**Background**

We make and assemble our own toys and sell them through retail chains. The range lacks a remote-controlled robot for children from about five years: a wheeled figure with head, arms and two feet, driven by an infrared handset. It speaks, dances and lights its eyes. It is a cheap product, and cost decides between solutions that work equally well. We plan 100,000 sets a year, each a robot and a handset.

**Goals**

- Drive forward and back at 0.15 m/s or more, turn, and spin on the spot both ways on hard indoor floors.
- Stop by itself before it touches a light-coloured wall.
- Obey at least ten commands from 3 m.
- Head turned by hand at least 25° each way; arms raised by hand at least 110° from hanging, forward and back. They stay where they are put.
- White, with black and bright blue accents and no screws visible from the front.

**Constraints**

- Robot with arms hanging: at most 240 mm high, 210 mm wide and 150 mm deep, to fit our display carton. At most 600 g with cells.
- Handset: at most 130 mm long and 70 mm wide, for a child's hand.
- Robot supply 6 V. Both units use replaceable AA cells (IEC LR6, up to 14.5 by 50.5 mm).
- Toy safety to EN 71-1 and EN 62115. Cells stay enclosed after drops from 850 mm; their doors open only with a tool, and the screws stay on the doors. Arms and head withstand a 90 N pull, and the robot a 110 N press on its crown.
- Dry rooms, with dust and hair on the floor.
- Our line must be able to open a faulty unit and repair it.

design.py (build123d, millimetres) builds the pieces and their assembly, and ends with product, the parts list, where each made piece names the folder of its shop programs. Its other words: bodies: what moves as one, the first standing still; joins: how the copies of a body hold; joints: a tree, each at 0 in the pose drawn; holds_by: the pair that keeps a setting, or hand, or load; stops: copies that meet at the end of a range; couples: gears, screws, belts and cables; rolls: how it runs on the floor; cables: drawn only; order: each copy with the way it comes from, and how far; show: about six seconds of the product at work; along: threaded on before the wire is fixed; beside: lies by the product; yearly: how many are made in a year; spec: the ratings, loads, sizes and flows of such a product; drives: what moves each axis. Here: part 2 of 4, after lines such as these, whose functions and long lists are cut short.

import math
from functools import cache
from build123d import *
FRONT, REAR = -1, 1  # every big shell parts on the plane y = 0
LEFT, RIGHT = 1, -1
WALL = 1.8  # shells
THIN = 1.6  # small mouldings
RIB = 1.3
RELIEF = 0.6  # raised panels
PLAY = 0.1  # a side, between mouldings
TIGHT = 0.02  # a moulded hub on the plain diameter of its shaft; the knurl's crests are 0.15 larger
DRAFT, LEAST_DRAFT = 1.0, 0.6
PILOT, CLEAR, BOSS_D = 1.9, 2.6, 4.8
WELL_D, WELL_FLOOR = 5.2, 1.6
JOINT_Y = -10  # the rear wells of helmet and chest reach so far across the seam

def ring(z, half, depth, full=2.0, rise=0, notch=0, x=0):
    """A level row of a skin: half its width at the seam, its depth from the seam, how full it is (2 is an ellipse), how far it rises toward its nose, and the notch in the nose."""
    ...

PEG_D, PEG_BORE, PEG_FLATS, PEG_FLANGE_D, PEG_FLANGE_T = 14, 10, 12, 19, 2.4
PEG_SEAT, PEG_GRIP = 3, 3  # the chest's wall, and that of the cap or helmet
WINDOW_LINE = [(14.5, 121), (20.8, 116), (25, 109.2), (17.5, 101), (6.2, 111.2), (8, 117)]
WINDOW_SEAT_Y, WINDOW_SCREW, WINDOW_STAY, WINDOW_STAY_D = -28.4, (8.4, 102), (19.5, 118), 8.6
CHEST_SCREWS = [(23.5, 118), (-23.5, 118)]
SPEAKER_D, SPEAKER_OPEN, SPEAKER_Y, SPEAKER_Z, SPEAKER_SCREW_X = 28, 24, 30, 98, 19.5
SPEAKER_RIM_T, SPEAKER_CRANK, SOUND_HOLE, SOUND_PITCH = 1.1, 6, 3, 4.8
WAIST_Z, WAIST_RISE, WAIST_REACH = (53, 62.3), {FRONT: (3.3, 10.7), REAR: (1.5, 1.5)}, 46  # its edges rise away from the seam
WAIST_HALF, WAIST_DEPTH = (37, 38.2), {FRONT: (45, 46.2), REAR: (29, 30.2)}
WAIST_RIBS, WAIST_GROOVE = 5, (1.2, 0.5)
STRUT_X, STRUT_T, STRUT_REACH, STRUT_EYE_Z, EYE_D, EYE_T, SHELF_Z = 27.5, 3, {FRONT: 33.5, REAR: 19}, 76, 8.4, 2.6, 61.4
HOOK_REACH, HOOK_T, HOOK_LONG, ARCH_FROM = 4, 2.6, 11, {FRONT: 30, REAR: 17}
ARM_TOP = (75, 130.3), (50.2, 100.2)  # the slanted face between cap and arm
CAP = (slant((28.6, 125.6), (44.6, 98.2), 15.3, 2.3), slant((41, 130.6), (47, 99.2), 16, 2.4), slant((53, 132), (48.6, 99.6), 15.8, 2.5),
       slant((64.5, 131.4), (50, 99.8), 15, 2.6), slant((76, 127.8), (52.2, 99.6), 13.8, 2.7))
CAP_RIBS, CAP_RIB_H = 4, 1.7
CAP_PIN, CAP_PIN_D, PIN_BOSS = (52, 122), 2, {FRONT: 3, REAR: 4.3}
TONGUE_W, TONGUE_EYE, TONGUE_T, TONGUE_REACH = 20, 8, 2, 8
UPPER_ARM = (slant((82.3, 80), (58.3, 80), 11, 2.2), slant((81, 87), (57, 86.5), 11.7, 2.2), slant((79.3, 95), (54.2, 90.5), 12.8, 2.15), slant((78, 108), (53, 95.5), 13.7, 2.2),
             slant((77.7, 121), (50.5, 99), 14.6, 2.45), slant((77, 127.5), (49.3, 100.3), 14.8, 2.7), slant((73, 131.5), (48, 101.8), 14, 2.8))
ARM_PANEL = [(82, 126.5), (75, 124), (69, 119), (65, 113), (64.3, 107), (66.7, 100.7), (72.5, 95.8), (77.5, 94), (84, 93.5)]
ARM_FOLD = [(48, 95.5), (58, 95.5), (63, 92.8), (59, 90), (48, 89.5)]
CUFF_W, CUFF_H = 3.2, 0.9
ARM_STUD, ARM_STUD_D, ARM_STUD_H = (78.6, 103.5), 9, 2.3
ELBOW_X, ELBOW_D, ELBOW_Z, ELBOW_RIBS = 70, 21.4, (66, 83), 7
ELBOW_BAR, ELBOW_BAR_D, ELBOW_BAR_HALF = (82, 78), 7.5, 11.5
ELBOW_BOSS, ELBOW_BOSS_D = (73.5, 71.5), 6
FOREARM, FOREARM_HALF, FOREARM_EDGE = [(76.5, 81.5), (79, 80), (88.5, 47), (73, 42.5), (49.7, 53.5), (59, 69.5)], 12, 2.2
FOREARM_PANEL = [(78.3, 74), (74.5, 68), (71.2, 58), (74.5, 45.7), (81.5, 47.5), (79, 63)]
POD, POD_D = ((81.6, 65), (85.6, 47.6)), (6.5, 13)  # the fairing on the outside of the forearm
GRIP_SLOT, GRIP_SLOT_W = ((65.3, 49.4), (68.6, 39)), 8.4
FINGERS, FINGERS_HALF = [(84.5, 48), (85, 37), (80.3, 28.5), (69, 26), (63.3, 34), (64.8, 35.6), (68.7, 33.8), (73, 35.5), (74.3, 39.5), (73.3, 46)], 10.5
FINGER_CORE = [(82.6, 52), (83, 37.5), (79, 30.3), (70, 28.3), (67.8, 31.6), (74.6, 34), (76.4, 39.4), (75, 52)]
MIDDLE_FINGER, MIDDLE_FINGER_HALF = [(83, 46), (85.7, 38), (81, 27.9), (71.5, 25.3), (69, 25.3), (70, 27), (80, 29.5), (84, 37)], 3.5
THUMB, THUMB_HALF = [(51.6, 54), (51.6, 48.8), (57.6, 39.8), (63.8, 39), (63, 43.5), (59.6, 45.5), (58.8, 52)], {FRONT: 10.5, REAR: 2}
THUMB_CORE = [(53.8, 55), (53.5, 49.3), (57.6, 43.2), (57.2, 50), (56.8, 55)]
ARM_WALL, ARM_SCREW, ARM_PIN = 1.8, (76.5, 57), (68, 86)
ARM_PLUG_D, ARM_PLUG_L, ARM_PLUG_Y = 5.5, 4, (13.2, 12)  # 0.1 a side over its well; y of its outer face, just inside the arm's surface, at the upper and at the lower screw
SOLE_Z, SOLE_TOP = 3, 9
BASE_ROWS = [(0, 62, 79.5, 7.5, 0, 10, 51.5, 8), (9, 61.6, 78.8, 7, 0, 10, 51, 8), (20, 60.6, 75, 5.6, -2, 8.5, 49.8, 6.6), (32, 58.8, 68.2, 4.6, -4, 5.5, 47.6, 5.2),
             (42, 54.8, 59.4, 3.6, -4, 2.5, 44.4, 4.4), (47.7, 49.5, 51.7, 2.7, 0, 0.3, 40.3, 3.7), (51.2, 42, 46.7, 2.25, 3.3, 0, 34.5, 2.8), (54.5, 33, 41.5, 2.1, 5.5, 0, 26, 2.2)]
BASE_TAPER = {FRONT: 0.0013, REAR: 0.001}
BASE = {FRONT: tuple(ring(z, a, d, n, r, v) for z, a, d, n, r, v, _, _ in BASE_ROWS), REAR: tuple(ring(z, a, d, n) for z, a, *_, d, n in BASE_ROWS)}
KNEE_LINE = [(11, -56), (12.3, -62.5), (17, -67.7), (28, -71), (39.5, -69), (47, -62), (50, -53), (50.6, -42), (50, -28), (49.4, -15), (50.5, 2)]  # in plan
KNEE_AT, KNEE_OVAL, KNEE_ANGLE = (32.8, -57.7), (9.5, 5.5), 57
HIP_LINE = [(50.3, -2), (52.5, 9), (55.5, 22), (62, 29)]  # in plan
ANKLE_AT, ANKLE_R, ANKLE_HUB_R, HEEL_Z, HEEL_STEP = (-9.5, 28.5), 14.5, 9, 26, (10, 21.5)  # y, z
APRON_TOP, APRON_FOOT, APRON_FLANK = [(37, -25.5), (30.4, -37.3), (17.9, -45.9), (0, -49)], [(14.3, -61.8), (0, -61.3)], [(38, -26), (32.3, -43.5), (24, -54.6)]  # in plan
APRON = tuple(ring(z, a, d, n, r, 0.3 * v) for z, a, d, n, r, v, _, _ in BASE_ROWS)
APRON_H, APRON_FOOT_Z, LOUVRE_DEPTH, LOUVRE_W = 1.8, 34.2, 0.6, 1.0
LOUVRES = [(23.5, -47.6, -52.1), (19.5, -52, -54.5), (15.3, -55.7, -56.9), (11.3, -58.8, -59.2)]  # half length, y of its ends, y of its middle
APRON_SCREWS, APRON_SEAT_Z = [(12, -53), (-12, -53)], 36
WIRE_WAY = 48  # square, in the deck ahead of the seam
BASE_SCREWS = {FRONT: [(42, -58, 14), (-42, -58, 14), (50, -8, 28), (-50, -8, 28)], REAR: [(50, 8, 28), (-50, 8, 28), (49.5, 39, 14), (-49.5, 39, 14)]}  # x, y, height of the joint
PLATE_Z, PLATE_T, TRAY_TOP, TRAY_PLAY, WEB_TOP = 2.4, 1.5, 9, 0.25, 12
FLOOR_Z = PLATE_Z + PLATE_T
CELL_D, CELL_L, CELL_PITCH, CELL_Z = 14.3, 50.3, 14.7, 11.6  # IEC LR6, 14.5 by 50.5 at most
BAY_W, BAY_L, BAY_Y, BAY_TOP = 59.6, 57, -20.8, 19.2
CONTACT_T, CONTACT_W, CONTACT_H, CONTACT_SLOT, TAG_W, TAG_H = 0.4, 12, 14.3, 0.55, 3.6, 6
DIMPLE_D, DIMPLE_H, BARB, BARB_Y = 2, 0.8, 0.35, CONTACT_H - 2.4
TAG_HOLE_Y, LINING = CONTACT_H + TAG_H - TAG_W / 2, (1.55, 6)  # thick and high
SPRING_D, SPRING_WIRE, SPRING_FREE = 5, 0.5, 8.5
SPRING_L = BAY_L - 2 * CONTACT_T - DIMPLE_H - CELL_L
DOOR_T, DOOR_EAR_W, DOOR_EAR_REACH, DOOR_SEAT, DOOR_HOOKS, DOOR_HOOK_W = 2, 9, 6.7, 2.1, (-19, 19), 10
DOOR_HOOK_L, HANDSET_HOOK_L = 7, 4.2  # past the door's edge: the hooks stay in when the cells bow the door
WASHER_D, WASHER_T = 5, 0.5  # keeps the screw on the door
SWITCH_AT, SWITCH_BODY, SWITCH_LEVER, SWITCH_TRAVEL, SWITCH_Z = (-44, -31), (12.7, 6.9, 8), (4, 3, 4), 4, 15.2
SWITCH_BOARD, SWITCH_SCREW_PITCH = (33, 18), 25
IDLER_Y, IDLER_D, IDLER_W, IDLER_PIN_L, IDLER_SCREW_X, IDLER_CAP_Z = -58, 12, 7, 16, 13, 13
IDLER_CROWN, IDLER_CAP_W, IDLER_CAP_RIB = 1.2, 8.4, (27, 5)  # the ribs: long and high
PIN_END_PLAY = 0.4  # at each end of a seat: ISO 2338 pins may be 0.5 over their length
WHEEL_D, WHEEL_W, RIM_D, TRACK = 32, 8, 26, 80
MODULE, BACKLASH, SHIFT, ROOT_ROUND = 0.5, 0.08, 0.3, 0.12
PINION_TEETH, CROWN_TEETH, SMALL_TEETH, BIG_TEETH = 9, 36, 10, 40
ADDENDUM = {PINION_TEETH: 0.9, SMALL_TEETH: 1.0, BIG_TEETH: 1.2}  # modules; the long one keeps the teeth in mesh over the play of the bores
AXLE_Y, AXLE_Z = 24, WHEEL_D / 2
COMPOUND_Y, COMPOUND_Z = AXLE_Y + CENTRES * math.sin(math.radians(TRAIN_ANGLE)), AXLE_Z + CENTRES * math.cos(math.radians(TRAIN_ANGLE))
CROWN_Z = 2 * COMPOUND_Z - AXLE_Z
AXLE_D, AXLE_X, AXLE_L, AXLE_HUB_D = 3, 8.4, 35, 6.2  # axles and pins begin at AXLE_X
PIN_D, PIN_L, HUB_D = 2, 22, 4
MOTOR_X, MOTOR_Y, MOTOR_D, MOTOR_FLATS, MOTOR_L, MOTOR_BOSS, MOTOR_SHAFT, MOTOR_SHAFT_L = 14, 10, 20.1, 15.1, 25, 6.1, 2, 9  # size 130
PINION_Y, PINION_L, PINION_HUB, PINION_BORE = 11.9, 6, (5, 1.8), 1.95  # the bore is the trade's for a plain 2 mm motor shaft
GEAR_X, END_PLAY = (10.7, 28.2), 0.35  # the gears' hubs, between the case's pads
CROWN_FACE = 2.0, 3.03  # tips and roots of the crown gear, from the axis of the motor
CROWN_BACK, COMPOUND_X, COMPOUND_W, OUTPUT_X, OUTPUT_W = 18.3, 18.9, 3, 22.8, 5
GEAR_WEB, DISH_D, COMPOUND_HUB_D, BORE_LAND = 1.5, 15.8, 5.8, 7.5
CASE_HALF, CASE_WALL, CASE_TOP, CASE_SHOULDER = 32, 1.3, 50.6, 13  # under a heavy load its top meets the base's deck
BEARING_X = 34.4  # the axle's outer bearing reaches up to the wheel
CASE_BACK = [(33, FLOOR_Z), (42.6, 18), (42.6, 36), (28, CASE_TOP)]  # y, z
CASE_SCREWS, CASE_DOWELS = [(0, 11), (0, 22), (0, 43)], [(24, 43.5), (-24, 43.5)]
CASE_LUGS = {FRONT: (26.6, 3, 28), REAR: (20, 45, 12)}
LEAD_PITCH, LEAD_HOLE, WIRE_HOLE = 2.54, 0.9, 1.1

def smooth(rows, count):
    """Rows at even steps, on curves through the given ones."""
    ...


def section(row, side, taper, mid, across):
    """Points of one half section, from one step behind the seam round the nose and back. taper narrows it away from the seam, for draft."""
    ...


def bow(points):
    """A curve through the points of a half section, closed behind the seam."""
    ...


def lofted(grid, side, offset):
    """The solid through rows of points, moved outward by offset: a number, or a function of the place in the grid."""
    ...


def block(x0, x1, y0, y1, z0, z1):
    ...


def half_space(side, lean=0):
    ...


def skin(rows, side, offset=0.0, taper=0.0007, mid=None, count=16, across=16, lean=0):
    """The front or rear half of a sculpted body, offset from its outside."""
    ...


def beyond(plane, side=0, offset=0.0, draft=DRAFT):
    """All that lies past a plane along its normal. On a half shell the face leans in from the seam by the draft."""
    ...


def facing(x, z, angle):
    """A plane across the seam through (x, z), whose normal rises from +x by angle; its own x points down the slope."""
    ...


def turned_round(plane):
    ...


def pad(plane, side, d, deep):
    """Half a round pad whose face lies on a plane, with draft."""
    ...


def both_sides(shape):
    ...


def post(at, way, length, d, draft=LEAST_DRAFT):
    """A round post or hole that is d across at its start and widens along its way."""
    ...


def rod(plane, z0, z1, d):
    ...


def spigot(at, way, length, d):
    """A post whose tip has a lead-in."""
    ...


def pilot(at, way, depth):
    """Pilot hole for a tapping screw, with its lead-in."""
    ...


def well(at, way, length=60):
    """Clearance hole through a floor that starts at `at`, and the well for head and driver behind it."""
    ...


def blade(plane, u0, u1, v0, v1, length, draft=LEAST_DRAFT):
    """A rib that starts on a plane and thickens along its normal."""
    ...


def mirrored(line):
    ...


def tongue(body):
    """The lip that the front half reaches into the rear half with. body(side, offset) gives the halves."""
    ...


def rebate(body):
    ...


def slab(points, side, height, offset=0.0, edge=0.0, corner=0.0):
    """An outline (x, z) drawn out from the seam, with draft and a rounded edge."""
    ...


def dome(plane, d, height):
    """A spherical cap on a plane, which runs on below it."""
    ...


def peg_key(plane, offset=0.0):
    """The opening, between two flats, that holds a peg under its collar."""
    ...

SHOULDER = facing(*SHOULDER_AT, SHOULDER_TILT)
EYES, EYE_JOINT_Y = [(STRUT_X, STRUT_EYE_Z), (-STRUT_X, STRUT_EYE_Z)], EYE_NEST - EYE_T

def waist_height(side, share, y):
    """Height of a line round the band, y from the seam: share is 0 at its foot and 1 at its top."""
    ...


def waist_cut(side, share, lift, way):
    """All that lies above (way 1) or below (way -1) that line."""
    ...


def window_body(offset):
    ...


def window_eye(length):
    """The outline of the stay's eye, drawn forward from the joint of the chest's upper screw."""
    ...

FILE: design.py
def make_left_window():
    """A dark cup, clear to infrared, that is pushed through the chest from inside. A lug is screwed at one side; at the other the wall runs on as a stay, whose eye the chest's upper screw clamps."""
    back = WINDOW_SEAT_Y + THIN
    with BuildPart() as window:
        add(window_body(0))
        add(block(0, 40, back, 0, 90, 130) - window_eye(back * FRONT), mode=Mode.SUBTRACT)
        add(window_eye(THIN))
        with BuildSketch(Plane.XZ.offset(-WINDOW_SEAT_Y)):
            root = [(a + b) / 2 for a, b in zip(WINDOW_LINE[3], WINDOW_LINE[4])]
            with BuildLine():
                Line(WINDOW_SCREW, (root[0] + 1, root[1] + 1))
            trace(line_width=6)
            with Locations(WINDOW_SCREW):
                Circle(3.2)
        extrude(amount=-THIN)
        add(window_body(-1.4), mode=Mode.SUBTRACT)
        add([post((x, y, z), (0, -1, 0), THIN, CLEAR, 0) for (x, z), y in ((WINDOW_SCREW, back), (CHEST_SCREWS[0], JOINT_Y))], mode=Mode.SUBTRACT)
    return window.part


def make_right_window():
    return mirror(make_left_window(), Plane.YZ)


def make_speaker_clamp():
    """A ring on the speaker's rim, with two cranked ears. z points from the rim into the chest"""
    with BuildPart() as clamp:
        with BuildSketch():
            Circle(SPEAKER_D / 2 + 0.5)
        extrude(amount=SPEAKER_CRANK + THIN, taper=DRAFT)
        with BuildSketch(Plane.XY.offset(SPEAKER_CRANK)):
            SlotCenterToCenter(2 * SPEAKER_SCREW_X, 7)
            with GridLocations(2 * SPEAKER_SCREW_X, 1, 2, 1):
                Circle(CLEAR / 2, mode=Mode.SUBTRACT)
        extrude(amount=THIN)
        add(post((0, 0, 0), (0, 0, 1), SPEAKER_CRANK + WALL, SPEAKER_OPEN + 0.6, DRAFT), mode=Mode.SUBTRACT)
    return clamp.part


def waist_skin(side, offset):
    """Half the band as a solid, running on above and below. Its outside has V-grooves between the ribs."""
    def row(share, inset=0.0, lift=0.0, level=None):
        half, depth = (a + (b - a) * share + offset - inset for a, b in (WAIST_HALF, WAIST_DEPTH[side]))
        return bow([Vector(p.X, p.Y, level or waist_height(side, share, side * p.Y) + lift) for p in section(ring(0, half, depth, 2.1), side, 0.0009, None, 16)])

    wide, deep = WAIST_GROOVE
    grooves = [] if offset else [row(k / WAIST_RIBS, deep * (way == 0), way * wide / 2) for k in range(1, WAIST_RIBS) for way in (-1, 0, 1)]
    return Solid.make_loft([row(0, level=WAIST_Z[0] - 6), row(-0.1), *grooves, row(1.1), row(1, level=STRUT_EYE_Z + 6)], ruled=True) & half_space(side)


def strut_slope(side):
    """The sloping top of a strut: from its eye down to the band's upper edge."""
    reach = STRUT_REACH[side]
    low = waist_height(side, 1, reach) + 2 * PLAY
    high = STRUT_EYE_Z - WELL_D / 2 - RIB - 0.5
    return Plane((0, side * EYE_T, high), x_dir=(1, 0, 0), z_dir=(0, side * (high - low), reach - EYE_T))


def waist_half(side):
    """The ribbed band. Two struts in it carry eyes that the chest's lower bosses dowel and clamp, and hooks that slide under the base's deck; two shelves box each strut to the band, and span the arch between the struts."""
    across = Plane((STRUT_X, 0, 0), x_dir=(0, 0, side), z_dir=(0, side, 0))
    deck, half = WAIST_Z[0] - PLAY - WALL - PLAY, STRUT_T / 2
    with BuildPart() as strut:
        add(block(STRUT_X, 45, 0, side * 45, WAIST_Z[0] - 2, SHELF_Z) - waist_cut(side, 0, THIN, 1))
        add(blade(across, side * (SHELF_Z - THIN), side * SHELF_Z, 0, 15, 45))
        add(blade(across, side * (WAIST_Z[0] - 2), side * (STRUT_EYE_Z - 2), -half, half, 45))
        add(waist_skin(side, -0.7), mode=Mode.INTERSECT)
        add([beyond(strut_slope(side)), waist_cut(side, 0, 0, -1)], mode=Mode.SUBTRACT)
        with BuildSketch(Plane.XZ):
            with BuildLine():
                x0, x1, low = STRUT_X - half + PLAY / 2, STRUT_X + half - PLAY / 2, deck - HOOK_T
                Polyline((x0, WAIST_Z[0] + 1), (x0, low + half), (x0 + half, low), (x1 + HOOK_REACH, low), (x1 + HOOK_REACH, deck), (x1, deck), (x1, WAIST_Z[0] + 1), close=True)
            make_face()
        extrude(amount=HOOK_LONG, dir=(0, side, 0), taper=LEAST_DRAFT)
        with BuildSketch(Plane.XZ):
            with Locations(EYES[0]):
                Circle(EYE_D / 2)
                Rectangle(STRUT_T + PLAY, EYE_D, align=(Align.CENTER, Align.MAX))
                Circle(BOSS_D / 2 + PLAY, mode=Mode.SUBTRACT)
        extrude(amount=-side * EYE_T)
    with BuildPart() as arch:
        add(block(-STRUT_X, STRUT_X, side * ARCH_FROM[side], side * 50, WAIST_Z[0] - 2, SHELF_Z) - waist_cut(side, 0, THIN, 1))
        add(blade(across.offset(ARCH_FROM[side]), side * (SHELF_Z - THIN), side * SHELF_Z, -2 * STRUT_X, 0, 20))
        add(waist_skin(side, -0.7), mode=Mode.INTERSECT)
        add(waist_cut(side, 0, 0, -1), mode=Mode.SUBTRACT)
    with BuildPart() as band:
        add(waist_skin(side, 0))
        add([waist_cut(side, 0, 0, -1), waist_cut(side, 1, 0, 1)], mode=Mode.SUBTRACT)
        add(waist_skin(side, -WALL), mode=Mode.SUBTRACT)
        add([*both_sides(strut.part), arch.part])
    return band.part


def make_waist_front():
    return waist_half(FRONT)


def make_waist_rear():
    return waist_half(REAR)


# ---------------------------------------------------------------- arms

ARM_FACE = facing(*[(a + b) / 2 for a, b in zip(*ARM_TOP)], math.degrees(math.atan2(ARM_TOP[0][1] - ARM_TOP[1][1], ARM_TOP[0][0] - ARM_TOP[1][0])) + 90)  # looks at the cap
TONGUE_SCREW = (ARM_FACE.offset(-TONGUE_REACH).origin.X, ARM_FACE.offset(-TONGUE_REACH).origin.Z)


def cap_ribs(along, round_):
    """Height of the fan of ribs, which die out toward the armpit."""
    fade = min(max((0.68 - round_) / 0.22, 0), 1)
    return CAP_RIB_H * abs(math.sin(math.pi * CAP_RIBS * along)) ** 0.8 * fade * fade * (3 - 2 * fade)


@cache
def cap_body(side, offset):
    rows = smooth(CAP, 8 * CAP_RIBS + 1 if offset == 0 else 9)
    with BuildPart() as body:
        add(lofted([section(r, side, 0.002, None, 16) for r in rows], side, offset or cap_ribs) & half_space(side))
        add(beyond(turned_round(SHOULDER), side, offset * PEG_GRIP / THIN - 0.2), mode=Mode.SUBTRACT)
        add(beyond(turned_round(ARM_FACE), side, offset - PLAY), mode=Mode.SUBTRACT)
    return body.part


def cap_half(side):
    """Half a shoulder cap: it grips the peg by its flats, under its collar, and its tongue is clamped by the arm's upper screw."""
    at = (CAP_PIN[0], 0, CAP_PIN[1])
    with BuildPart() as cap:
        add(cap_body(side, 0))
        add(pad(turned_round(SHOULDER), side, PEG_FLANGE_D, 1))
        add(cap_body(side, -THIN) - post(at, (0, side, 0), 20, PIN_BOSS[side]), mode=Mode.SUBTRACT)
        with BuildSketch(Plane((TONGUE_SCREW[0], 0, TONGUE_SCREW[1]), x_dir=ARM_FACE.z_dir, z_dir=(0, side, 0))):
            flank = [(0, TONGUE_EYE / 2), (TONGUE_REACH - 3, TONGUE_W / 2), (TONGUE_REACH + 1, TONGUE_W / 2)]
            Circle(TONGUE_EYE / 2)
            Polygon(*[(u, -v) for u, v in flank], *flank[::-1], align=None)
            Circle(CLEAR / 2, mode=Mode.SUBTRACT)
        extrude(amount=TONGUE_T)
        add([peg_key(SHOULDER), pad(turned_round(SHOULDER.offset(PEG_GRIP - PLAY)), side, PEG_FLANGE_D + 1, PEG_FLANGE_T + 0.5)], mode=Mode.SUBTRACT)
        if side == FRONT:
            add(dowel(at))
        else:
            add(post(at, (0, 1, 0), 9, CAP_PIN_D + 3 * PLAY, -LEAST_DRAFT), mode=Mode.SUBTRACT)
    return cap.part


def dowel(at):
    """A locating pin on a front half, with its lead-in."""
    return post(at, (0, 1, 0), 2.5, CAP_PIN_D, 0) + Solid.make_cone(CAP_PIN_D / 2, CAP_PIN_D / 2 - 0.3, 0.5, Plane(Vector(at) + Vector(0, 2.5, 0), z_dir=(0, 1, 0)))


def make_cap_with_pin():
    """The front half on the left shoulder, the rear half on the right."""
    return cap_half(FRONT)


def make_cap_with_socket():
    return cap_half(REAR)


def arm_skin(side, offset):
    return skin(UPPER_ARM, side, offset, taper=0.002, count=14, across=12)


def spun(points, axis, side):
    """An outline (x, z) on the seam, turned through this half about an axis in the seam."""
    with BuildPart() as part:
        with BuildSketch(Plane.XZ):
            add(points if isinstance(points, Face) else Face(Wire.make_polygon([(x, z, 0) for x, z in points])))
        revolve(axis=axis, revolution_arc=180)
    return part.part if part.part.center().Y * side > 0 else part.part.mirror(Plane.XZ)


def elbow(side, offset):
    """The bellows between upper arm and forearm."""
    (low, high), r = ELBOW_Z, ELBOW_X + ELBOW_D / 2 + offset
    pitch = (high - low - 3) / ELBOW_RIBS
    folds = [] if offset else [p for k in range(1, ELBOW_RIBS) for p in ((r, low + k * pitch - 0.45), (r - 0.4, low + k * pitch), (r, low + k * pitch + 0.45))]
    return spun([(ELBOW_X, low - offset), (r, low - offset), *folds, (r, high), (ELBOW_X, high)], Axis((ELBOW_X, 0, 0), (0, 0, 1)), side)


def pod(side, offset):
    (x0, z0), (x1, z1) = POD
    length, (r0, r1) = math.dist(*POD), (d / 2 + offset for d in POD_D)
    with BuildSketch(Plane((x0, z0, 0), x_dir=(x1 - x0, z1 - z0, 0), z_dir=(0, 0, 1))) as outline:
        with BuildLine():
            nose = Polyline((0, r0), (length + offset, r1), (length + offset + 0.2, 0), (-r0, 0))
            RadiusArc(nose @ 1, nose @ 0, 1.02 * r0)
        make_face()
    return spun(outline.sketch.face(), Axis((x0, 0, z0), (x1 - x0, 0, z1 - z0)), side)


@cache
def arm_body(side, offset):
    """Half the left arm as a solid: upper arm, elbow, forearm and claw."""
    with BuildPart() as forearm:
        add(slab(FOREARM, side, FOREARM_HALF + offset, offset, max(FOREARM_EDGE + offset, 0.5), 0))
        with BuildSketch(Plane.XZ):
            with BuildLine():
                middle = Line(*GRIP_SLOT)
            SlotArc(middle, GRIP_SLOT_W - 2 * offset)
        extrude(amount=14, dir=(0, side, 0), taper=-1.5 * DRAFT, mode=Mode.SUBTRACT)
    with BuildPart() as bar:
        add(post((ELBOW_BAR[0], 0, ELBOW_BAR[1]), (0, side, 0), ELBOW_BAR_HALF + offset, ELBOW_BAR_D + 2 * offset, -DRAFT))
        if not offset:
            fillet(bar.edges().sort_by(Axis.Y)[0 if side == FRONT else -1], 1.2)
    with BuildPart() as arm:
        add(arm_skin(side, offset))
        add([beyond(ARM_FACE, side, offset), block(0, 100, -20, 20, 60, UPPER_ARM[0][1] + 0.5 - offset)], mode=Mode.SUBTRACT)
        add(forearm.part)
        for feature in (elbow(side, offset), pod(side, offset), bar.part):
            add(feature)
        if offset:
            add(slab(FINGER_CORE, side, FINGERS_HALF + offset, (ARM_WALL + offset) / 2))
            if side == FRONT:
                add(slab(THUMB_CORE, side, THUMB_HALF[side] + offset, (ARM_WALL + offset) / 2))
        else:
            add(slab(FINGERS, side, FINGERS_HALF, edge=0.7))
            add(slab(MIDDLE_FINGER, side, MIDDLE_FINGER_HALF))
            add(slab(THUMB, side, THUMB_HALF[side], edge=0.7))
    return arm.part


def tongue_slot(offset=0.0):
    return ARM_FACE.location * block(-TONGUE_W / 2 - PLAY / 2 - offset, TONGUE_W / 2 + PLAY / 2 + offset, -TONGUE_T - PLAY - offset, TONGUE_T + PLAY + offset, -3.5, 3)


@cache
def arm_half(side):
    screws = [(TONGUE_SCREW[0], side * TONGUE_T, TONGUE_SCREW[1]), (ARM_SCREW[0], 0, ARM_SCREW[1])]
    pin = (ARM_PIN[0], 0, ARM_PIN[1])
    with BuildPart() as panel:  # the shield on the upper arm, and the fold on its inner side
        with BuildSketch(Plane.XZ):
            for line in (ARM_PANEL, ARM_FOLD):
                with BuildLine():
                    Spline(*line)
                    Line(line[-1], line[0])
                make_face()
        extrude(amount=-side * 20)
        add(arm_skin(side, RELIEF), mode=Mode.INTERSECT)
    with BuildPart() as cuff:  # the bead along the cap
        add(arm_skin(side, CUFF_H))
        add([beyond(ARM_FACE, side), beyond(turned_round(ARM_FACE), side, CUFF_W)], mode=Mode.SUBTRACT)
    with BuildPart() as room:
        add(arm_body(side, -ARM_WALL))
        add([post(at, (0, side, 0), 20, BOSS_D if side == FRONT else WELL_D + 2 * RIB) for at in screws], mode=Mode.SUBTRACT)
        add(post(pin, (0, side, 0), 20, PIN_BOSS[side]), mode=Mode.SUBTRACT)
    with BuildPart() as arm:
        add(arm_body(side, 0))
        add(panel.part)
        add(cuff.part)
        add(dome(facing(*ARM_STUD, 6), ARM_STUD_D, ARM_STUD_H) & half_space(side))
        with BuildSketch(Plane.XZ.offset(-side * (FOREARM_HALF - 1))):
            with BuildLine():
                Polyline(*FOREARM_PANEL, close=True)
            make_face()
        extrude(amount=-side * 1.4)
        add(post((ELBOW_BOSS[0], side * (FOREARM_HALF - 1), ELBOW_BOSS[1]), (0, side, 0), 1.8, ELBOW_BOSS_D, -10))
        add(room.part, mode=Mode.SUBTRACT)
        add(tongue_slot(), mode=Mode.SUBTRACT)
        if side == FRONT:
            add([pilot(at, (0, -1, 0), 10) for at in screws], mode=Mode.SUBTRACT)
            add(dowel(pin))
        else:
            add([*(well(at, (0, 1, 0), 20) for at in screws), post(pin, (0, 1, 0), 9, CAP_PIN_D + 3 * PLAY, -LEAST_DRAFT)], mode=Mode.SUBTRACT)
    return arm.part


def make_left_arm_front():
    return arm_half(FRONT)


def make_left_arm_rear():
    return arm_half(REAR)


def make_right_arm_front():
    return mirror(arm_half(FRONT), Plane.YZ)


def make_right_arm_rear():
    return mirror(arm_half(REAR), Plane.YZ)


def make_arm_plug():
    """Soft, and pressed into a screw's well to hide it. z = 0 is its outer face"""
    with BuildPart() as plug:
        add(spigot((0, 0, -ARM_PLUG_L), (0, 0, 1), ARM_PLUG_L, ARM_PLUG_D))
    return plug.part


# ---------------------------------------------------------------- base

def base_skin(side, offset, rows=None):
    """The base is drawn upward from its mould, so its seam leans by the draft."""
    return skin(rows or BASE[side], side, offset, taper=BASE_TAPER[side], count=14, across=44 if side == FRONT else 28, lean=DRAFT)


@cache
def base_body(side, offset):
    return base_skin(side, offset) - waist_cut(side, 0, offset - PLAY, 1)


def apron_prism(offset):
    """The apron's outline, drawn up with draft."""
    with BuildPart() as prism:
        for z, grow in ((20, offset + 0.35), (65, offset - 0.25)):
            top, foot = [(x, y + grow) for x, y in APRON_TOP], [(x + grow * (x > 0), y - grow) for x, y in APRON_FOOT]
            flank = [top[0], *((x + grow, y - grow) for x, y in APRON_FLANK), foot[0]]
            with BuildSketch(Plane.XY.offset(z)):
                with BuildLine():
                    Spline(*top, *mirrored(top)[-2::-1])
                    ThreePointArc(*foot, mirrored(foot)[0])
                    for line in (flank, mirrored(flank)):
                        Line(*line[:2])
                        Spline(*line[1:])
                make_face()
        loft(ruled=True)
    return prism.part


def base_relief(side):
    """What stands proud of the toes: the sole's rim with the thighs, knees and the heel's foot, and, a step lower, the ankle discs and the heel."""
    with BuildPart() as high:
        if side == FRONT:
            with BuildSketch():
                with BuildLine():
                    for line in (KNEE_LINE, mirrored(KNEE_LINE)):
                        Spline(*line)
                    for end in (0, -1):
                        Line(KNEE_LINE[end], mirrored(KNEE_LINE)[end])
                make_face()
            extrude(amount=70)
            add(apron_prism(0.3), mode=Mode.SUBTRACT)
        else:
            add(block(-70, 70, HEEL_STEP[0], 60, 0, HEEL_STEP[1]))
        add(block(-70, 70, -90, 60, 0, SOLE_TOP))
        add(base_skin(side, RELIEF), mode=Mode.INTERSECT)
    with BuildPart() as low:
        for way in (LEFT, RIGHT):
            with BuildSketch(Plane.YZ.offset(way * 52)):
                with Locations(ANKLE_AT):
                    Circle(ANKLE_R)
                with Locations((ANKLE_AT[0] - 3, SOLE_TOP - 1)):
                    Rectangle(16, ANKLE_AT[1] - SOLE_TOP - 3, align=(Align.MIN, Align.MIN))
            extrude(amount=way * 15)
        if side == REAR:
            with BuildSketch():
                with BuildLine():
                    for line in (HIP_LINE, mirrored(HIP_LINE)):
                        Spline(*line)
                    Line(HIP_LINE[0], mirrored(HIP_LINE)[0])
                    Polyline(HIP_LINE[-1], (70, 60), (-70, 60), mirrored(HIP_LINE)[-1])
                make_face()
            extrude(amount=70)
            add(block(-70, 70, -90, 60, 0, HEEL_Z))
        add(base_skin(side, RELIEF / 2), mode=Mode.INTERSECT)
    return [high.part, low.part]


def base_studs():
    """The oval on each knee and the hub of each ankle disc."""
    with BuildPart() as studs:
        for way in (LEFT, RIGHT):
            with BuildSketch(Plane.XY.offset(20)):
                with Locations((way * KNEE_AT[0], KNEE_AT[1])):
                    Ellipse(*KNEE_OVAL, rotation=way * KNEE_ANGLE)
            extrude(amount=40)
            add(post((way * 52, ANKLE_AT[0] - 1, ANKLE_AT[1]), (way, 0, 0), 15, 2 * ANKLE_HUB_R, 0))
        add(base_skin(FRONT, 2 * RELIEF), mode=Mode.INTERSECT)
    return studs.part


def base_half(side):
    cups = [(x, y, APRON_SEAT_Z) for x, y in APRON_SCREWS] if side == FRONT else []
    with BuildPart() as room:
        add(base_body(side, -WALL))
        add([post(at, (0, 0, 1), 40, BOSS_D) for at in BASE_SCREWS[side]], mode=Mode.SUBTRACT)
        for x, y, z in BASE_SCREWS[side]:  # a rib from each boss to the flank
            add(blade(Plane((x, y, z + 0.5), x_dir=(x, 0, 0), z_dir=(0, 0, 1)), 0, 20, -0.55, 0.55, 30), mode=Mode.SUBTRACT)
        for x, y, z in cups:
            add(post((x, y, z - WELL_FLOOR), (0, 0, 1), 25, WELL_D + 2 * RIB), mode=Mode.SUBTRACT)
    with BuildPart() as base:
        add(base_skin(side, 0))
        for relief in base_relief(side):
            add(relief)
        if side == FRONT:
            add(base_studs())
        add([waist_cut(side, 0, -PLAY, 1), block(-80, 80, -90, 90, -9, SOLE_Z)], mode=Mode.SUBTRACT)
        add(room.part, mode=Mode.SUBTRACT)
        if side == FRONT:
            add(tongue(base_body) - block(-80, 80, -9, 9, -9, SOLE_Z + 1))
        else:
            add(rebate(base_body), mode=Mode.SUBTRACT)
        half = STRUT_X + STRUT_T / 2 + PLAY
        with BuildSketch(Plane.XY.offset(50.5)):  # the waist's hooks fill this opening's corners, which take a push or a twist
            Rectangle(2 * half, 2 * (HOOK_LONG + PLAY))
            if side == FRONT:
                RectangleRounded(WIRE_WAY, WIRE_WAY, 4)
        extrude(amount=10, mode=Mode.SUBTRACT)
        add([pilot(at, (0, 0, 1), 14) for at in BASE_SCREWS[side]], mode=Mode.SUBTRACT)
        for x, y, z in cups:
            add(well((x, y, z - WELL_FLOOR), (0, 0, 1), 25), mode=Mode.SUBTRACT)
    return base.part


def make_base_front():
    return base_half(FRONT)


def make_base_rear():
    return base_half(REAR)


def make_apron():
    """Lies in the lap of the base, on two posts that are screwed from inside."""
    with BuildPart() as louvres:
        with BuildSketch(Plane.XY.offset(20)) as grooves:
            for half, y_end, y_middle in LOUVRES:
                with BuildLine():
                    arc = ThreePointArc((-half, y_end), (0, y_middle), (half, y_end))
                SlotArc(arc, LOUVRE_W)
            for way in (LEFT, RIGHT):  # the frame round them
                with BuildLine():
                    arc = ThreePointArc(*[(way * half, y) for half, y, _ in (LOUVRES[0], LOUVRES[1], LOUVRES[-1])])
                SlotArc(arc, LOUVRE_W + 0.1)
            for island in grooves.face().inner_wires():  # the slats end blunt
                add(Face(island))
                add(Face(island.offset_2d(-0.35).offset_2d(0.35)), mode=Mode.SUBTRACT)
        extrude(amount=45)
        add(base_skin(FRONT, APRON_H - LOUVRE_DEPTH, APRON), mode=Mode.SUBTRACT)
    seats = [(x, y, APRON_SEAT_Z) for x, y in APRON_SCREWS]
    with BuildPart() as apron:
        add(base_skin(FRONT, APRON_H, APRON))
        add(apron_prism(0), mode=Mode.INTERSECT)
        add([louvres.part, block(-50, 50, -70, 0, 0, APRON_FOOT_Z)], mode=Mode.SUBTRACT)
        add(base_skin(FRONT, PLAY) - [post(at, (0, 0, 1), 20, BOSS_D) for at in seats], mode=Mode.SUBTRACT)
        add([pilot(at, (0, 0, 1), 7.5) for at in seats], mode=Mode.SUBTRACT)
    return apron.part


# ---------------------------------------------------------------- chassis and battery bay

CELL_X = [(k - 1.5) * CELL_PITCH for k in range(4)]
BAY_ENDS = {FRONT: BAY_Y - BAY_L / 2, REAR: BAY_Y + BAY_L / 2}
CONTACT_Z = BAY_TOP - 0.2 - CONTACT_H
BRIDGES = [(-CELL_PITCH, REAR), (0, FRONT), (CELL_PITCH, REAR)]
TERMINALS = [(CELL_X[0], FRONT), (CELL_X[-1], FRONT)]
SWITCH_SCREWS = [(SWITCH_AT[0], SWITCH_AT[1] + way * SWITCH_SCREW_PITCH / 2) for way in (1, -1)]
IDLER_Z, DOOR_BOSS_Z = IDLER_D / 2, DOOR_SEAT + WELL_FLOOR + WASHER_T
DOOR = Pos(0, BAY_Y, PLATE_Z)  # a door lies about the middle of its outside, with its screw toward +x
CONTACTS = [*((x, side, CONTACT_W + CELL_PITCH) for x, side in BRIDGES), *((x, side, CONTACT_W) for x, side in TERMINALS)]


def tower(x, y, wide, long, top, bottom=0.0, draft=LEAST_DRAFT):
    """A box that is wide by long at its top and widens downward."""
    return blade(Plane((x, y, top), x_dir=(1, 0, 0), z_dir=(0, 0, -1)), -wide / 2, wide / 2, -long / 2, long / 2, top - bottom, draft)


def stiffeners(long, high, bar):
    """Two ribs that stand on z = 0 along the edges of a bar of that width, and fall toward their ends."""
    with BuildPart() as rib:
        with BuildSketch(Plane.XZ):
            Trapezoid(long, high, 32, align=(Align.CENTER, Align.MIN))
        extrude(amount=bar)
        add(tower(0, RIB / 2 + PLAY - bar / 2, long, RIB - PLAY, high), mode=Mode.INTERSECT)
    return [rib.part, rib.part.mirror(Plane.XZ)]


def door_screw(span, z):
    """A point on the axis of the screw of a door that is span long from its hooks to its ear."""
    return span / 2 + DOOR_EAR_REACH, 0, z


def ear_pocket(span, offset, bottom):
    ear = DOOR_EAR_REACH + DOOR_EAR_W / 2
    return tower(span / 2 + ear / 2 - 0.5, 0, ear + 1.4 + 2 * offset, DOOR_EAR_W + 0.4 + 2 * offset, DOOR_BOSS_Z + offset, bottom)


def door_boss(span):
    return post(door_screw(span, DOOR_BOSS_Z + 9), (0, 0, -1), 8, BOSS_D)


def door_pilot(span):
    return pilot(door_screw(span, DOOR_BOSS_Z), (0, 0, 1), 7.5)


def underside(offset, bottom):
    """The hollows that open downward, grown by offset: battery bay, pocket for the door's screw, dish for the switch."""
    return [tower(0, BAY_Y, BAY_W + 2 * offset, BAY_L + 2 * offset, BAY_TOP + offset, bottom),
            DOOR * ear_pocket(BAY_W, offset, bottom - PLATE_Z),
            tower(*SWITCH_AT, 9 + 2 * offset, 16 + 2 * offset, SWITCH_Z - SWITCH_BODY[2] - PLAY - PLATE_T + offset, bottom, 10)]


def hook_windows(door, span, hooks, floor):
    return [door * block(1 - span / 2, -span / 2 - PLATE_T - 0.4, y - DOOR_HOOK_W / 2 - 0.2, y + DOOR_HOOK_W / 2 + 0.2, -PLATE_Z, floor + PLAY + THIN + 0.5) for y in hooks]


def bay_lining(wide, contacts):
    """The end walls hold the contacts in slots, and keep a reversed cell's flat end off them."""
    with BuildPart() as lining:
        for side, y in BAY_ENDS.items():
            add(block(-wide / 2 - 0.5, wide / 2 + 0.5, y + side * 0.5, y - side * 2, BAY_TOP - LINING[1], BAY_TOP + 0.5))
        add(tower(0, BAY_Y, wide + 9, BAY_L - 2 * LINING[0], BAY_TOP + 1), mode=Mode.SUBTRACT)
        for x, side, plate in contacts:
            y = BAY_ENDS[side]
            add([tower(x, y - side * CONTACT_SLOT / 2, plate + PLAY, CONTACT_SLOT, BAY_TOP), tower(x, y - side * 1.6, plate - 2.2, 3, BAY_TOP)], mode=Mode.SUBTRACT)
    return lining.part

def cell_divider(x):
    return blade(Plane((x, BAY_Y, BAY_TOP - 3), x_dir=(1, 0, 0), z_dir=(0, 0, 1)), -RIB / 2, RIB / 2, -20, 20, 3.5)


def tag_holes(terminals):
    return [block(x - TAG_W / 2 - 0.2, x + TAG_W / 2 + 0.2, BAY_ENDS[side], BAY_ENDS[side] + 1.2, BAY_TOP - 1, BAY_TOP + 3) for x, side in terminals]


def barb_pockets(contacts):
    """Open from above, beside each edge of a contact: its barbs stand on their floors."""
    return [block(x + way * (wide / 2 - 0.2), x + way * (wide / 2 + 1.5), BAY_ENDS[side] + side * 0.5, BAY_ENDS[side] - side * 0.6, CONTACT_Z + BARB_Y - PLAY / 2, BAY_TOP + 3) for x, side, wide in contacts for way in (1, -1)]


def web(start, end, top):
    """A rib that stands on the chassis between two points."""
    way = Vector(*end[:2]) - Vector(*start[:2])
    return blade(Plane((*start[:2], top), x_dir=way, z_dir=(0, 0, -1)), 0, way.length, -RIB / 2, RIB / 2, top - FLOOR_Z + 0.5)


def tray_room(side):
    """The room inside the chassis's rim, which follows the sole."""
    _, half, *front, depth, full = BASE_ROWS[1]
    depth, full, _, notch = front if side == FRONT else (depth, full, 0, 0)
    rows = tuple(ring(z, half + grow, depth + grow, full, 0, notch) for z, grow in ((0, -0.2), (TRAY_TOP + 3, 0.05)))
    return skin(rows, side, -WALL - TRAY_PLAY - RIB, taper=BASE_TAPER[side], count=3, across=44 if side == FRONT else 28) & block(-80, 80, -90, 90, FLOOR_Z, 20)


def chassis_webs():
    """Ribs of the left side: from pillar to pillar, and from each pillar to the bay and to the rim."""
    toe, ahead, behind, heel = BASE_SCREWS[FRONT][::2] + BASE_SCREWS[REAR][::2]
    wall, bend, idler, lug = BAY_W / 2 + 1, (ahead[0], toe[1] + ahead[0] - toe[0]), (IDLER_SCREW_X, IDLER_Y), CASE_LUGS[REAR]
    tall = [(ahead, behind), (ahead, (wall, ahead[1])), ((behind[0], behind[1] - 2), (wall, behind[1] - 2))]
    middle = [(toe, bend), (bend, ahead), (behind, heel), (toe, (wall, BAY_ENDS[FRONT] - 1)), (toe, idler), (idler, (IDLER_SCREW_X, BAY_ENDS[FRONT] - 1))]
    low = [((heel[0], heel[1] + 1.5), lug), (lug, (lug[0], 60)), (toe, (toe[0], -90)), *((at, (70, at[1])) for at in (toe, ahead, behind, heel))]
    return [*(web(*ends, BAY_TOP - 1) for ends in tall), *(web(*ends, WEB_TOP) for ends in middle)], [web(*ends, TRAY_TOP - 0.5) for ends in low]


def make_chassis():
    pillars = BASE_SCREWS[FRONT] + BASE_SCREWS[REAR]
    bosses = [(way * x, y, z, 7.5) for x, y, z in CASE_LUGS.values() for way in (LEFT, RIGHT)] + [(way * IDLER_SCREW_X, IDLER_Y, IDLER_CAP_Z, 9) for way in (LEFT, RIGHT)] + [(x, y, SWITCH_Z, 10) for x, y in SWITCH_SCREWS]
    webs, ties = chassis_webs()
    with BuildPart() as chassis:
        add([base_skin(side, -WALL - TRAY_PLAY) for side in (FRONT, REAR)])
        add(block(-80, 80, -90, 90, PLATE_Z, TRAY_TOP), mode=Mode.INTERSECT)
        for side in (FRONT, REAR):
            add(tray_room(side) - [rib for tie in ties for rib in both_sides(tie)], mode=Mode.SUBTRACT)
        add(underside(PLATE_T, PLATE_Z + 0.5))
        add([post(at, (0, 0, -1), at[2] - FLOOR_Z + 0.5, WELL_D + 2 * RIB) for at in pillars])
        add([post((x, y, z), (0, 0, -1), z - FLOOR_Z + 0.5, BOSS_D) for x, y, z, _ in bosses])
        add(DOOR * door_boss(BAY_W))
        add(both_sides(tower(IDLER_W / 2 + 0.3 + 3.6, IDLER_Y, 7.2, 5.4, IDLER_Z + PIN_D / 2, FLOOR_Z - 0.5)))  # cradles of the idler's pin
        add(both_sides(tower(CASE_HALF + 0.2 + RIB / 2, AXLE_Y + 1.5, RIB, 35, FLOOR_Z + 4, FLOOR_Z - 0.5)))  # fences beside the gear case
        for rib in webs:
            add(both_sides(rib))
        add(underside(0, 0), mode=Mode.SUBTRACT)
        add(bay_lining(BAY_W, CONTACTS))
        add([cell_divider(k * CELL_PITCH) for k in (-1, 0, 1)])
        add([*hook_windows(DOOR, BAY_W, DOOR_HOOKS, PLATE_T), *barb_pockets(CONTACTS)], mode=Mode.SUBTRACT)
        with BuildSketch():
            with GridLocations(TRACK - 0.6, 1, 2, 1), Locations((0, AXLE_Y)):
                RectangleRounded(WHEEL_W + 2.8, 24, 1)
            with Locations((0, IDLER_Y)):
                Rectangle(IDLER_W + 0.6, IDLER_D + 1)
            with Locations(SWITCH_AT):
                Rectangle(SWITCH_LEVER[1] + 1, SWITCH_LEVER[0] + SWITCH_TRAVEL + 1)
        extrude(amount=8, mode=Mode.SUBTRACT)
        add(tag_holes(TERMINALS), mode=Mode.SUBTRACT)
        add(block(-IDLER_PIN_L / 2 - PIN_END_PLAY, IDLER_PIN_L / 2 + PIN_END_PLAY, IDLER_Y - PIN_D / 2 - PLAY / 2, IDLER_Y + PIN_D / 2 + PLAY / 2, IDLER_Z - PIN_D / 2, IDLER_Z + 3), mode=Mode.SUBTRACT)
        add([well(at, (0, 0, -1), 30) for at in pillars], mode=Mode.SUBTRACT)
        add([*(pilot((x, y, z), (0, 0, -1), deep) for x, y, z, deep in bosses), DOOR * door_pilot(BAY_W)], mode=Mode.SUBTRACT)
    return chassis.part


def bay_door(span, wide, hooks, reach, floor, ribs=()):
    """The hooks go in first, over a floor of that thickness; one sunk screw, which a washer keeps on the door, holds it."""
    edge, ear_top = span / 2 - PLAY, DOOR_SEAT + WELL_FLOOR
    with BuildPart() as door:
        with BuildSketch():
            RectangleRounded(2 * edge, wide - 2 * PLAY, 1)
        extrude(amount=DOOR_T, taper=3)
        with BuildSketch():
            with Locations(door_screw(span, 0)):
                Circle(DOOR_EAR_W / 2)
                Rectangle(DOOR_EAR_REACH + PLAY + 2.6, DOOR_EAR_W, align=(Align.MAX, Align.CENTER))
        extrude(amount=ear_top, taper=3)
        add(tower(edge - 1.4, 0, 1.6, wide - 12, ear_top - 0.2, DOOR_T - 0.5))  # spreads the ear's load
        for x in ribs:  # under the cells
            add(tower(x, 0, RIB, wide - 6, ear_top, DOOR_T - 0.5))
        for y in hooks:
            with BuildSketch(Plane.XZ.offset(-y)):
                with BuildLine():
                    z = floor + PLAY
                    Polyline((-edge - reach, z), (-edge - reach, z + 0.9), (-edge - 1, z + THIN), (-edge + 2.4, z + THIN), (-edge + 2.6, z), close=True)
                make_face()
            extrude(amount=DOOR_HOOK_W / 2, both=True)
        add(well(door_screw(span, ear_top), (0, 0, -1), 5), mode=Mode.SUBTRACT)
    return door.part


def make_battery_door():
    return bay_door(BAY_W, BAY_L, DOOR_HOOKS, DOOR_HOOK_L, PLATE_T)


def contact_outline(wide, tag):
    """Corners (x, y, radius) of a contact plate in the flat, with a barb on each edge."""
    edge = [(wide / 2, 0, 0.5), (wide / 2, BARB_Y, 0), (wide / 2 + BARB, BARB_Y, 0), (wide / 2 - 0.1, CONTACT_H, 0.5)]
    if tag:
        edge += [(TAG_W / 2, CONTACT_H, 0.3), (TAG_W / 2, CONTACT_H + TAG_H, 1)]
    return edge + [(-x, y, radius) for x, y, radius in edge[::-1]]


def dimples(wide):
    """One for each cell: it meets the plus pole, or centres the spring."""
    return [(x, CELL_Z - CONTACT_Z) for x in sorted({(wide - CONTACT_W) / 2, (CONTACT_W - wide) / 2})]


def contact_plate(wide, tag):
    corners = contact_outline(wide, tag)
    with BuildPart() as plate:
        with BuildSketch() as outline:
            Polygon(*[c[:2] for c in corners], align=None)
            for x, y, radius in corners:
                if radius:
                    fillet(outline.vertices().sort_by_distance((x, y, 0))[0], radius)
            if tag:
                with Locations((0, TAG_HOLE_Y)):
                    Circle(WIRE_HOLE / 2, mode=Mode.SUBTRACT)
        extrude(amount=CONTACT_T)
        for z, mode in ((CONTACT_T, Mode.ADD), (0, Mode.SUBTRACT)):
            with Locations(*[(x, y, z) for x, y in dimples(wide)]):
                Cone(DIMPLE_D / 2 + DIMPLE_H, DIMPLE_D / 2, DIMPLE_H, align=(Align.CENTER, Align.CENTER, Align.MIN), mode=mode)
    return plate.part


def make_bridge_contact():
    return contact_plate(CONTACT_W + CELL_PITCH, False)


def make_end_contact():
    return contact_plate(CONTACT_W, True)


def make_cell_spring():
    with BuildPart() as spring:
        with BuildSketch():
            Circle(SPRING_D / 2)
            Circle(SPRING_D / 2 - SPRING_WIRE, mode=Mode.SUBTRACT)
        extrude(amount=SPRING_L)
    return spring.part


def make_idler():
    with BuildPart() as idler:
        with BuildSketch(Plane.XZ) as outline:
            with BuildLine():
                bore, hub, rim_in, half = PIN_D / 2 + PLAY, 2.2, IDLER_D / 2 - IDLER_CROWN - 0.9, IDLER_W / 2
                side = [(bore, half), (hub, half), (hub + 0.1, 0.75), (rim_in - 0.1, 0.75), (rim_in, half - 0.3), (IDLER_D / 2 - IDLER_CROWN, half - 0.3)]
                Polyline(*side[::-1], *[(r, -z) for r, z in side])
                ThreePointArc(side[-1], (IDLER_D / 2, 0), (side[-1][0], -side[-1][1]))  # crowned, so that it slides round in a turn and over a floor's joints
            make_face()
        revolve(axis=Axis.Z)
    return idler.part


def make_idler_cap():
    """A ribbed bridge, whose two legs bear on the idler's pin. z points down from the face under its screws' heads."""
    with BuildPart() as cap:
        with BuildSketch():
            SlotCenterToCenter(2 * IDLER_SCREW_X, IDLER_CAP_W)
            with GridLocations(2 * IDLER_SCREW_X, 1, 2, 1):
                Circle(CLEAR / 2, mode=Mode.SUBTRACT)
        extrude(amount=WALL)
        add(both_sides(tower(IDLER_W / 2 + 2.2, 0, WALL, 4.4, WALL + IDLER_CAP_Z - IDLER_Z - PIN_D / 2, 1)))
        add([rib.mirror(Plane.XY) for rib in stiffeners(*IDLER_CAP_RIB, IDLER_CAP_W)])
    return cap.part


# ---------------------------------------------------------------- drive

def involute(angle):
    return math.tan(angle) - angle


def tooth_half(teeth, shift, radius):
    """Half a tooth's angle at a radius; 20 degrees pressure angle."""
    pressure, pitch = math.radians(20), MODULE * teeth / 2
    thick = MODULE * (math.pi / 2 + 2 * shift * math.tan(pressure)) - BACKLASH / 2
    return thick / 2 / pitch + involute(pressure) - involute(math.acos(min(pitch * math.cos(pressure) / radius, 1)))


def gear_outline(teeth, shift):
    pitch = MODULE * teeth / 2
    root, base, tip = pitch + MODULE * (shift - 1.25), pitch * math.cos(math.radians(20)), pitch + MODULE * (shift + ADDENDUM[teeth])
    edges, foot = [], root + ROOT_ROUND
    for k in range(teeth):
        at = lambda r, way, k=k: Vector(r, 0).rotate(Axis.Z, 360 * k / teeth + way * math.degrees(tooth_half(teeth, shift, r)))
        for way in (-1, 1):
            edges += [Edge.make_line(at(foot, way), at(base, way)), Edge.make_three_point_arc(at(base, way), at(0.55 * base + 0.45 * tip, way), at(tip, way))]
        edges += [Edge.make_line(at(tip, -1), at(tip, 1)), Edge.make_three_point_arc(at(foot, 1), at(root, 0, k + 0.5), at(foot, -1, k + 1))]
    return Face(Wire(edges))


def crown_tooth():
    """A face-gear tooth: the rack that the pinion meshes with at its inner and at its outer end. z = 0 is the motor's axis."""
    mean, ends = MODULE * CROWN_TEETH / 2, []
    for radius in (mean - 0.3, mean + 1):
        pressure, pitch = math.acos(math.cos(math.radians(20)) * mean / radius), radius * PINION_TEETH / CROWN_TEETH
        thick = 2 * pitch * (math.pi / PINION_TEETH - tooth_half(PINION_TEETH, SHIFT, pitch)) - BACKLASH
        half = [(thick / 2 + (z - pitch) * math.tan(pressure), z) for z in CROWN_FACE]
        ends.append(Wire.make_polygon([(math.sqrt(radius ** 2 - w * w), way * w, z) for way, (w, z) in zip((1, 1, -1, -1), half + half[::-1])]))
    return Solid.make_loft(ends, ruled=True)


def teeth_on(gear_teeth, shift, x0, x1):
    return Solid.extrude(gear_outline(gear_teeth, shift).moved(Pos(0, 0, x0)), (0, 0, x1 - x0))


def make_pinion():
    """Pressed on the motor's plain shaft, hub first."""
    hub_d, hub_l = PINION_HUB
    with BuildPart() as pinion:
        add([rod(Plane.XY, 0, hub_l, hub_d), teeth_on(PINION_TEETH, SHIFT, hub_l, PINION_L)])
        add(rod(Plane.XY, 0, PINION_L, PINION_BORE) + Solid.make_cone(PINION_BORE / 2 + 0.3, PINION_BORE / 2 - 0.1, 0.4), mode=Mode.SUBTRACT)
    return pinion.part


def gear_bore():
    """Runs on the pin at its outer end and under the spur teeth, and has draft from there along the hub."""
    return rod(Plane.XY, 0, CASE_HALF, PIN_D + PLAY) + post((0, 0, GEAR_X[1] - BORE_LAND), (0, 0, -1), CASE_HALF, PIN_D + PLAY)


def make_crown_gear():
    """The gears' z is the robot's x. The pinion presses its long hub against the case's outer pad, which sets the depth of their mesh."""
    back, thrust = MOTOR_X + CROWN_FACE[1] - 0.02, GEAR_X[1] + END_PLAY - PLAY
    with BuildPart() as gear:
        add(rod(Plane.XY, back, CROWN_BACK, MODULE * CROWN_TEETH + 2.1))
        with Locations((0, 0, MOTOR_X)), PolarLocations(0, CROWN_TEETH):
            add(crown_tooth())
        add(teeth_on(SMALL_TEETH, SHIFT, CROWN_BACK, OUTPUT_X - 0.6))
        add([post((0, 0, GEAR_X[0]), (0, 0, 1), back - GEAR_X[0], HUB_D, DRAFT), post((0, 0, thrust), (0, 0, -1), thrust - CROWN_BACK, HUB_D - 3 * PLAY, DRAFT)])
        add(gear_bore(), mode=Mode.SUBTRACT)
    return gear.part


def dished(x, wide, hub):
    """Thins a gear between hub and rim to a web."""
    return Solid.make_cone(DISH_D / 2, DISH_D / 2 - 0.2, wide - GEAR_WEB, Plane.XY.offset(x)) - Solid.make_cone(hub / 2 - 0.2, hub / 2, wide - GEAR_WEB, Plane.XY.offset(x))


def make_compound_gear():
    with BuildPart() as gear:
        add(teeth_on(BIG_TEETH, -SHIFT, COMPOUND_X, COMPOUND_X + COMPOUND_W))
        add(dished(COMPOUND_X, COMPOUND_W, COMPOUND_HUB_D), mode=Mode.SUBTRACT)
        add(teeth_on(SMALL_TEETH, SHIFT, COMPOUND_X + COMPOUND_W, GEAR_X[1]))
        add(post((0, 0, GEAR_X[0]), (0, 0, 1), COMPOUND_X - GEAR_X[0], HUB_D + PLAY))
        add(gear_bore(), mode=Mode.SUBTRACT)
    return gear.part


def make_output_gear():
    with BuildPart() as gear:
        add(teeth_on(BIG_TEETH, -SHIFT, OUTPUT_X, OUTPUT_X + OUTPUT_W))
        add(dished(OUTPUT_X, OUTPUT_W, AXLE_HUB_D), mode=Mode.SUBTRACT)
        add(rod(Plane.XY, OUTPUT_X + OUTPUT_W, GEAR_X[1], AXLE_HUB_D))
        add(rod(Plane.XY, 0, CASE_HALF, AXLE_D - TIGHT), mode=Mode.SUBTRACT)  # pressed on the knurl
    return gear.part


def make_axle():
    """Knurled under the output gear and under the wheel, which are both pressed on before it goes into the case."""
    with BuildPart() as axle:
        add(rod(Plane.XY, AXLE_X, AXLE_X + AXLE_L, AXLE_D))
        chamfer(axle.edges().filter_by(GeomType.CIRCLE), 0.3)
    return axle.part


def make_wheel():
    inner, outer = (TRACK - WHEEL_W) / 2, (TRACK + WHEEL_W) / 2
    with BuildPart() as wheel:
        with BuildSketch(Plane.XZ):
            with BuildLine():
                bore, hub, rim_r, hub_end = (AXLE_D - TIGHT) / 2, AXLE_HUB_D / 2, RIM_D / 2, BEARING_X + 0.2
                Polyline((bore + 0.3, hub_end), (hub, hub_end), (hub + 0.1, inner - 1), (rim_r + 1, inner - 1), (rim_r + 1, inner), (rim_r, inner), (rim_r - 0.07, outer - 0.5), (rim_r - 0.4, outer), (rim_r - 1.4, outer),
                         (rim_r - 1.55, inner + 0.6), (hub + 0.13, inner + 0.6), (hub, outer), (bore, outer), (bore, hub_end + 0.3), close=True)
            make_face()
        revolve(axis=Axis.Z)
        with PolarLocations(0, 6):
            add(blade(Plane((0, 0, outer - 2), x_dir=(1, 0, 0), z_dir=(0, 0, -1)), 2.5, RIM_D / 2 - 1, -0.55, 0.55, WHEEL_W - 2))  # spokes
    return wheel.part


def make_tyre():
    """Stretched onto the rim; the tread has 24 grooves across."""
    with BuildPart() as tyre:
        with BuildSketch(Plane.XY.offset((TRACK - WHEEL_W) / 2)):
            Circle(WHEEL_D / 2)
            Circle(RIM_D / 2 - 0.4, mode=Mode.SUBTRACT)
        extrude(amount=WHEEL_W)
        fillet(tyre.edges().filter_by(GeomType.CIRCLE).group_by(SortBy.RADIUS)[-1], 0.8)
        with PolarLocations(WHEEL_D / 2, 24):
            Cylinder(0.5, 2 * TRACK, mode=Mode.SUBTRACT)
    return tyre.part


SHAFTS = [(AXLE_Y, AXLE_Z, AXLE_D), (COMPOUND_Y, COMPOUND_Z, PIN_D), (AXLE_Y, CROWN_Z, PIN_D)]


def case_body(side, offset):
    """Half the twin gear case; the halves part on the plane of the axles."""
    with BuildPart() as body:
        with BuildSketch(Plane.XZ.offset(-AXLE_Y)) as outline:
            with Locations((0, (FLOOR_Z + CASE_TOP) / 2)):
                Rectangle(2 * (CASE_HALF + offset), CASE_TOP - FLOOR_Z + 2 * offset)
            fillet(outline.vertices().group_by(Axis.Y)[-1], CASE_SHOULDER + offset)
            fillet(outline.vertices().group_by(Axis.Y)[0], 2 + offset)
        extrude(amount=(AXLE_Y - MOTOR_Y if side == FRONT else CASE_BACK[1][0] - AXLE_Y) + offset, dir=(0, side, 0), taper=LEAST_DRAFT)
        if side == REAR:
            for (y0, z0), (y1, z1) in (CASE_BACK[:2], CASE_BACK[2:]):
                add(beyond(Plane((0, y0, z0), x_dir=(1, 0, 0), z_dir=(0, z1 - z0, y0 - y1)), 0, offset), mode=Mode.SUBTRACT)
    return body.part


def shaft_seat(y, z, d, offset=0.0):
    """The slot that a shaft lies in; only the axle goes out through the wall."""
    x0, x1 = (AXLE_X - 2 * PLAY - offset, BEARING_X + 2) if d == AXLE_D else (AXLE_X - PIN_END_PLAY, AXLE_X + PIN_L + PIN_END_PLAY)
    seat = post((x0, y, z), (1, 0, 0), x1 - x0, d + PLAY + 2 * offset, 0)
    return seat + blade(Plane((0, y, z), x_dir=(1, 0, 0), z_dir=(0, -1, 0)), x0, x1, -(d + PLAY) / 2, (d + PLAY) / 2, y - AXLE_Y + 1) if y > AXLE_Y else seat


def case_lug(side):
    """A ribbed foot with an open slot, screwed down on a boss of the chassis."""
    x, y, z = CASE_LUGS[side]
    end = Plane((x, y + side * 2.6, z), x_dir=(0, 0, 1), z_dir=(0, -side, 0))
    with BuildPart() as lug:
        for high, wide in ((THIN, 3), (5, -2.9)):
            add(blade(end, PLAY / 2, high - PLAY / 2, *sorted((4.5 * side, -wide * side)), 10.5))
        add([post((x, y, z - 1), (0, 0, 1), 4, CLEAR, 0), block(x - CLEAR / 2, x + CLEAR / 2, y, y + 4 * side, z - 1, z + 3)], mode=Mode.SUBTRACT)
    return lug.part


def case_half(side):
    across = Plane((0, AXLE_Y, 0), x_dir=(0, 0, 1), z_dir=(0, side, 0))
    with BuildPart() as room:
        add(case_body(side, -CASE_WALL))
        for _, z, d in SHAFTS:
            for x0, x1 in ((AXLE_X - PIN_END_PLAY - 1.1, GEAR_X[0] - END_PLAY), (GEAR_X[1] + END_PLAY, CASE_HALF)):
                add(both_sides(blade(across, z - d / 2 - CASE_WALL, z + d / 2 + CASE_WALL, side * x0, side * x1, 19)), mode=Mode.SUBTRACT)
        add([post((x, AXLE_Y, z), (0, side, 0), 20, PIN_BOSS[side]) for x, z in CASE_DOWELS], mode=Mode.SUBTRACT)
        add([post((x, AXLE_Y, z), (0, side, 0), 20, BOSS_D if side == FRONT else WELL_D + 2 * RIB) for x, z in CASE_SCREWS], mode=Mode.SUBTRACT)
    with BuildPart() as case:
        add(case_body(side, 0))
        add(both_sides(case_lug(side)))
        add(both_sides(Pos(0, AXLE_Y, 0) * pad(facing(BEARING_X, AXLE_Z, 0), side, AXLE_HUB_D, BEARING_X - CASE_HALF + 1)))
        add(room.part, mode=Mode.SUBTRACT)
        for y, z, d in SHAFTS:
            if side == REAR or y == AXLE_Y:
                add(both_sides(shaft_seat(y, z, d)), mode=Mode.SUBTRACT)
    return case.part


def motor_outline(plane, grow):
    with BuildSketch(plane) as outline:
        Circle(MOTOR_D / 2 + grow)
        Rectangle(MOTOR_D + 9, MOTOR_FLATS + 2 * grow, mode=Mode.INTERSECT)
    return outline.sketch


def motor_face(way):
    return Plane((way * MOTOR_X, MOTOR_Y, CROWN_Z), x_dir=(0, 0, 1), z_dir=(0, 1, 0))
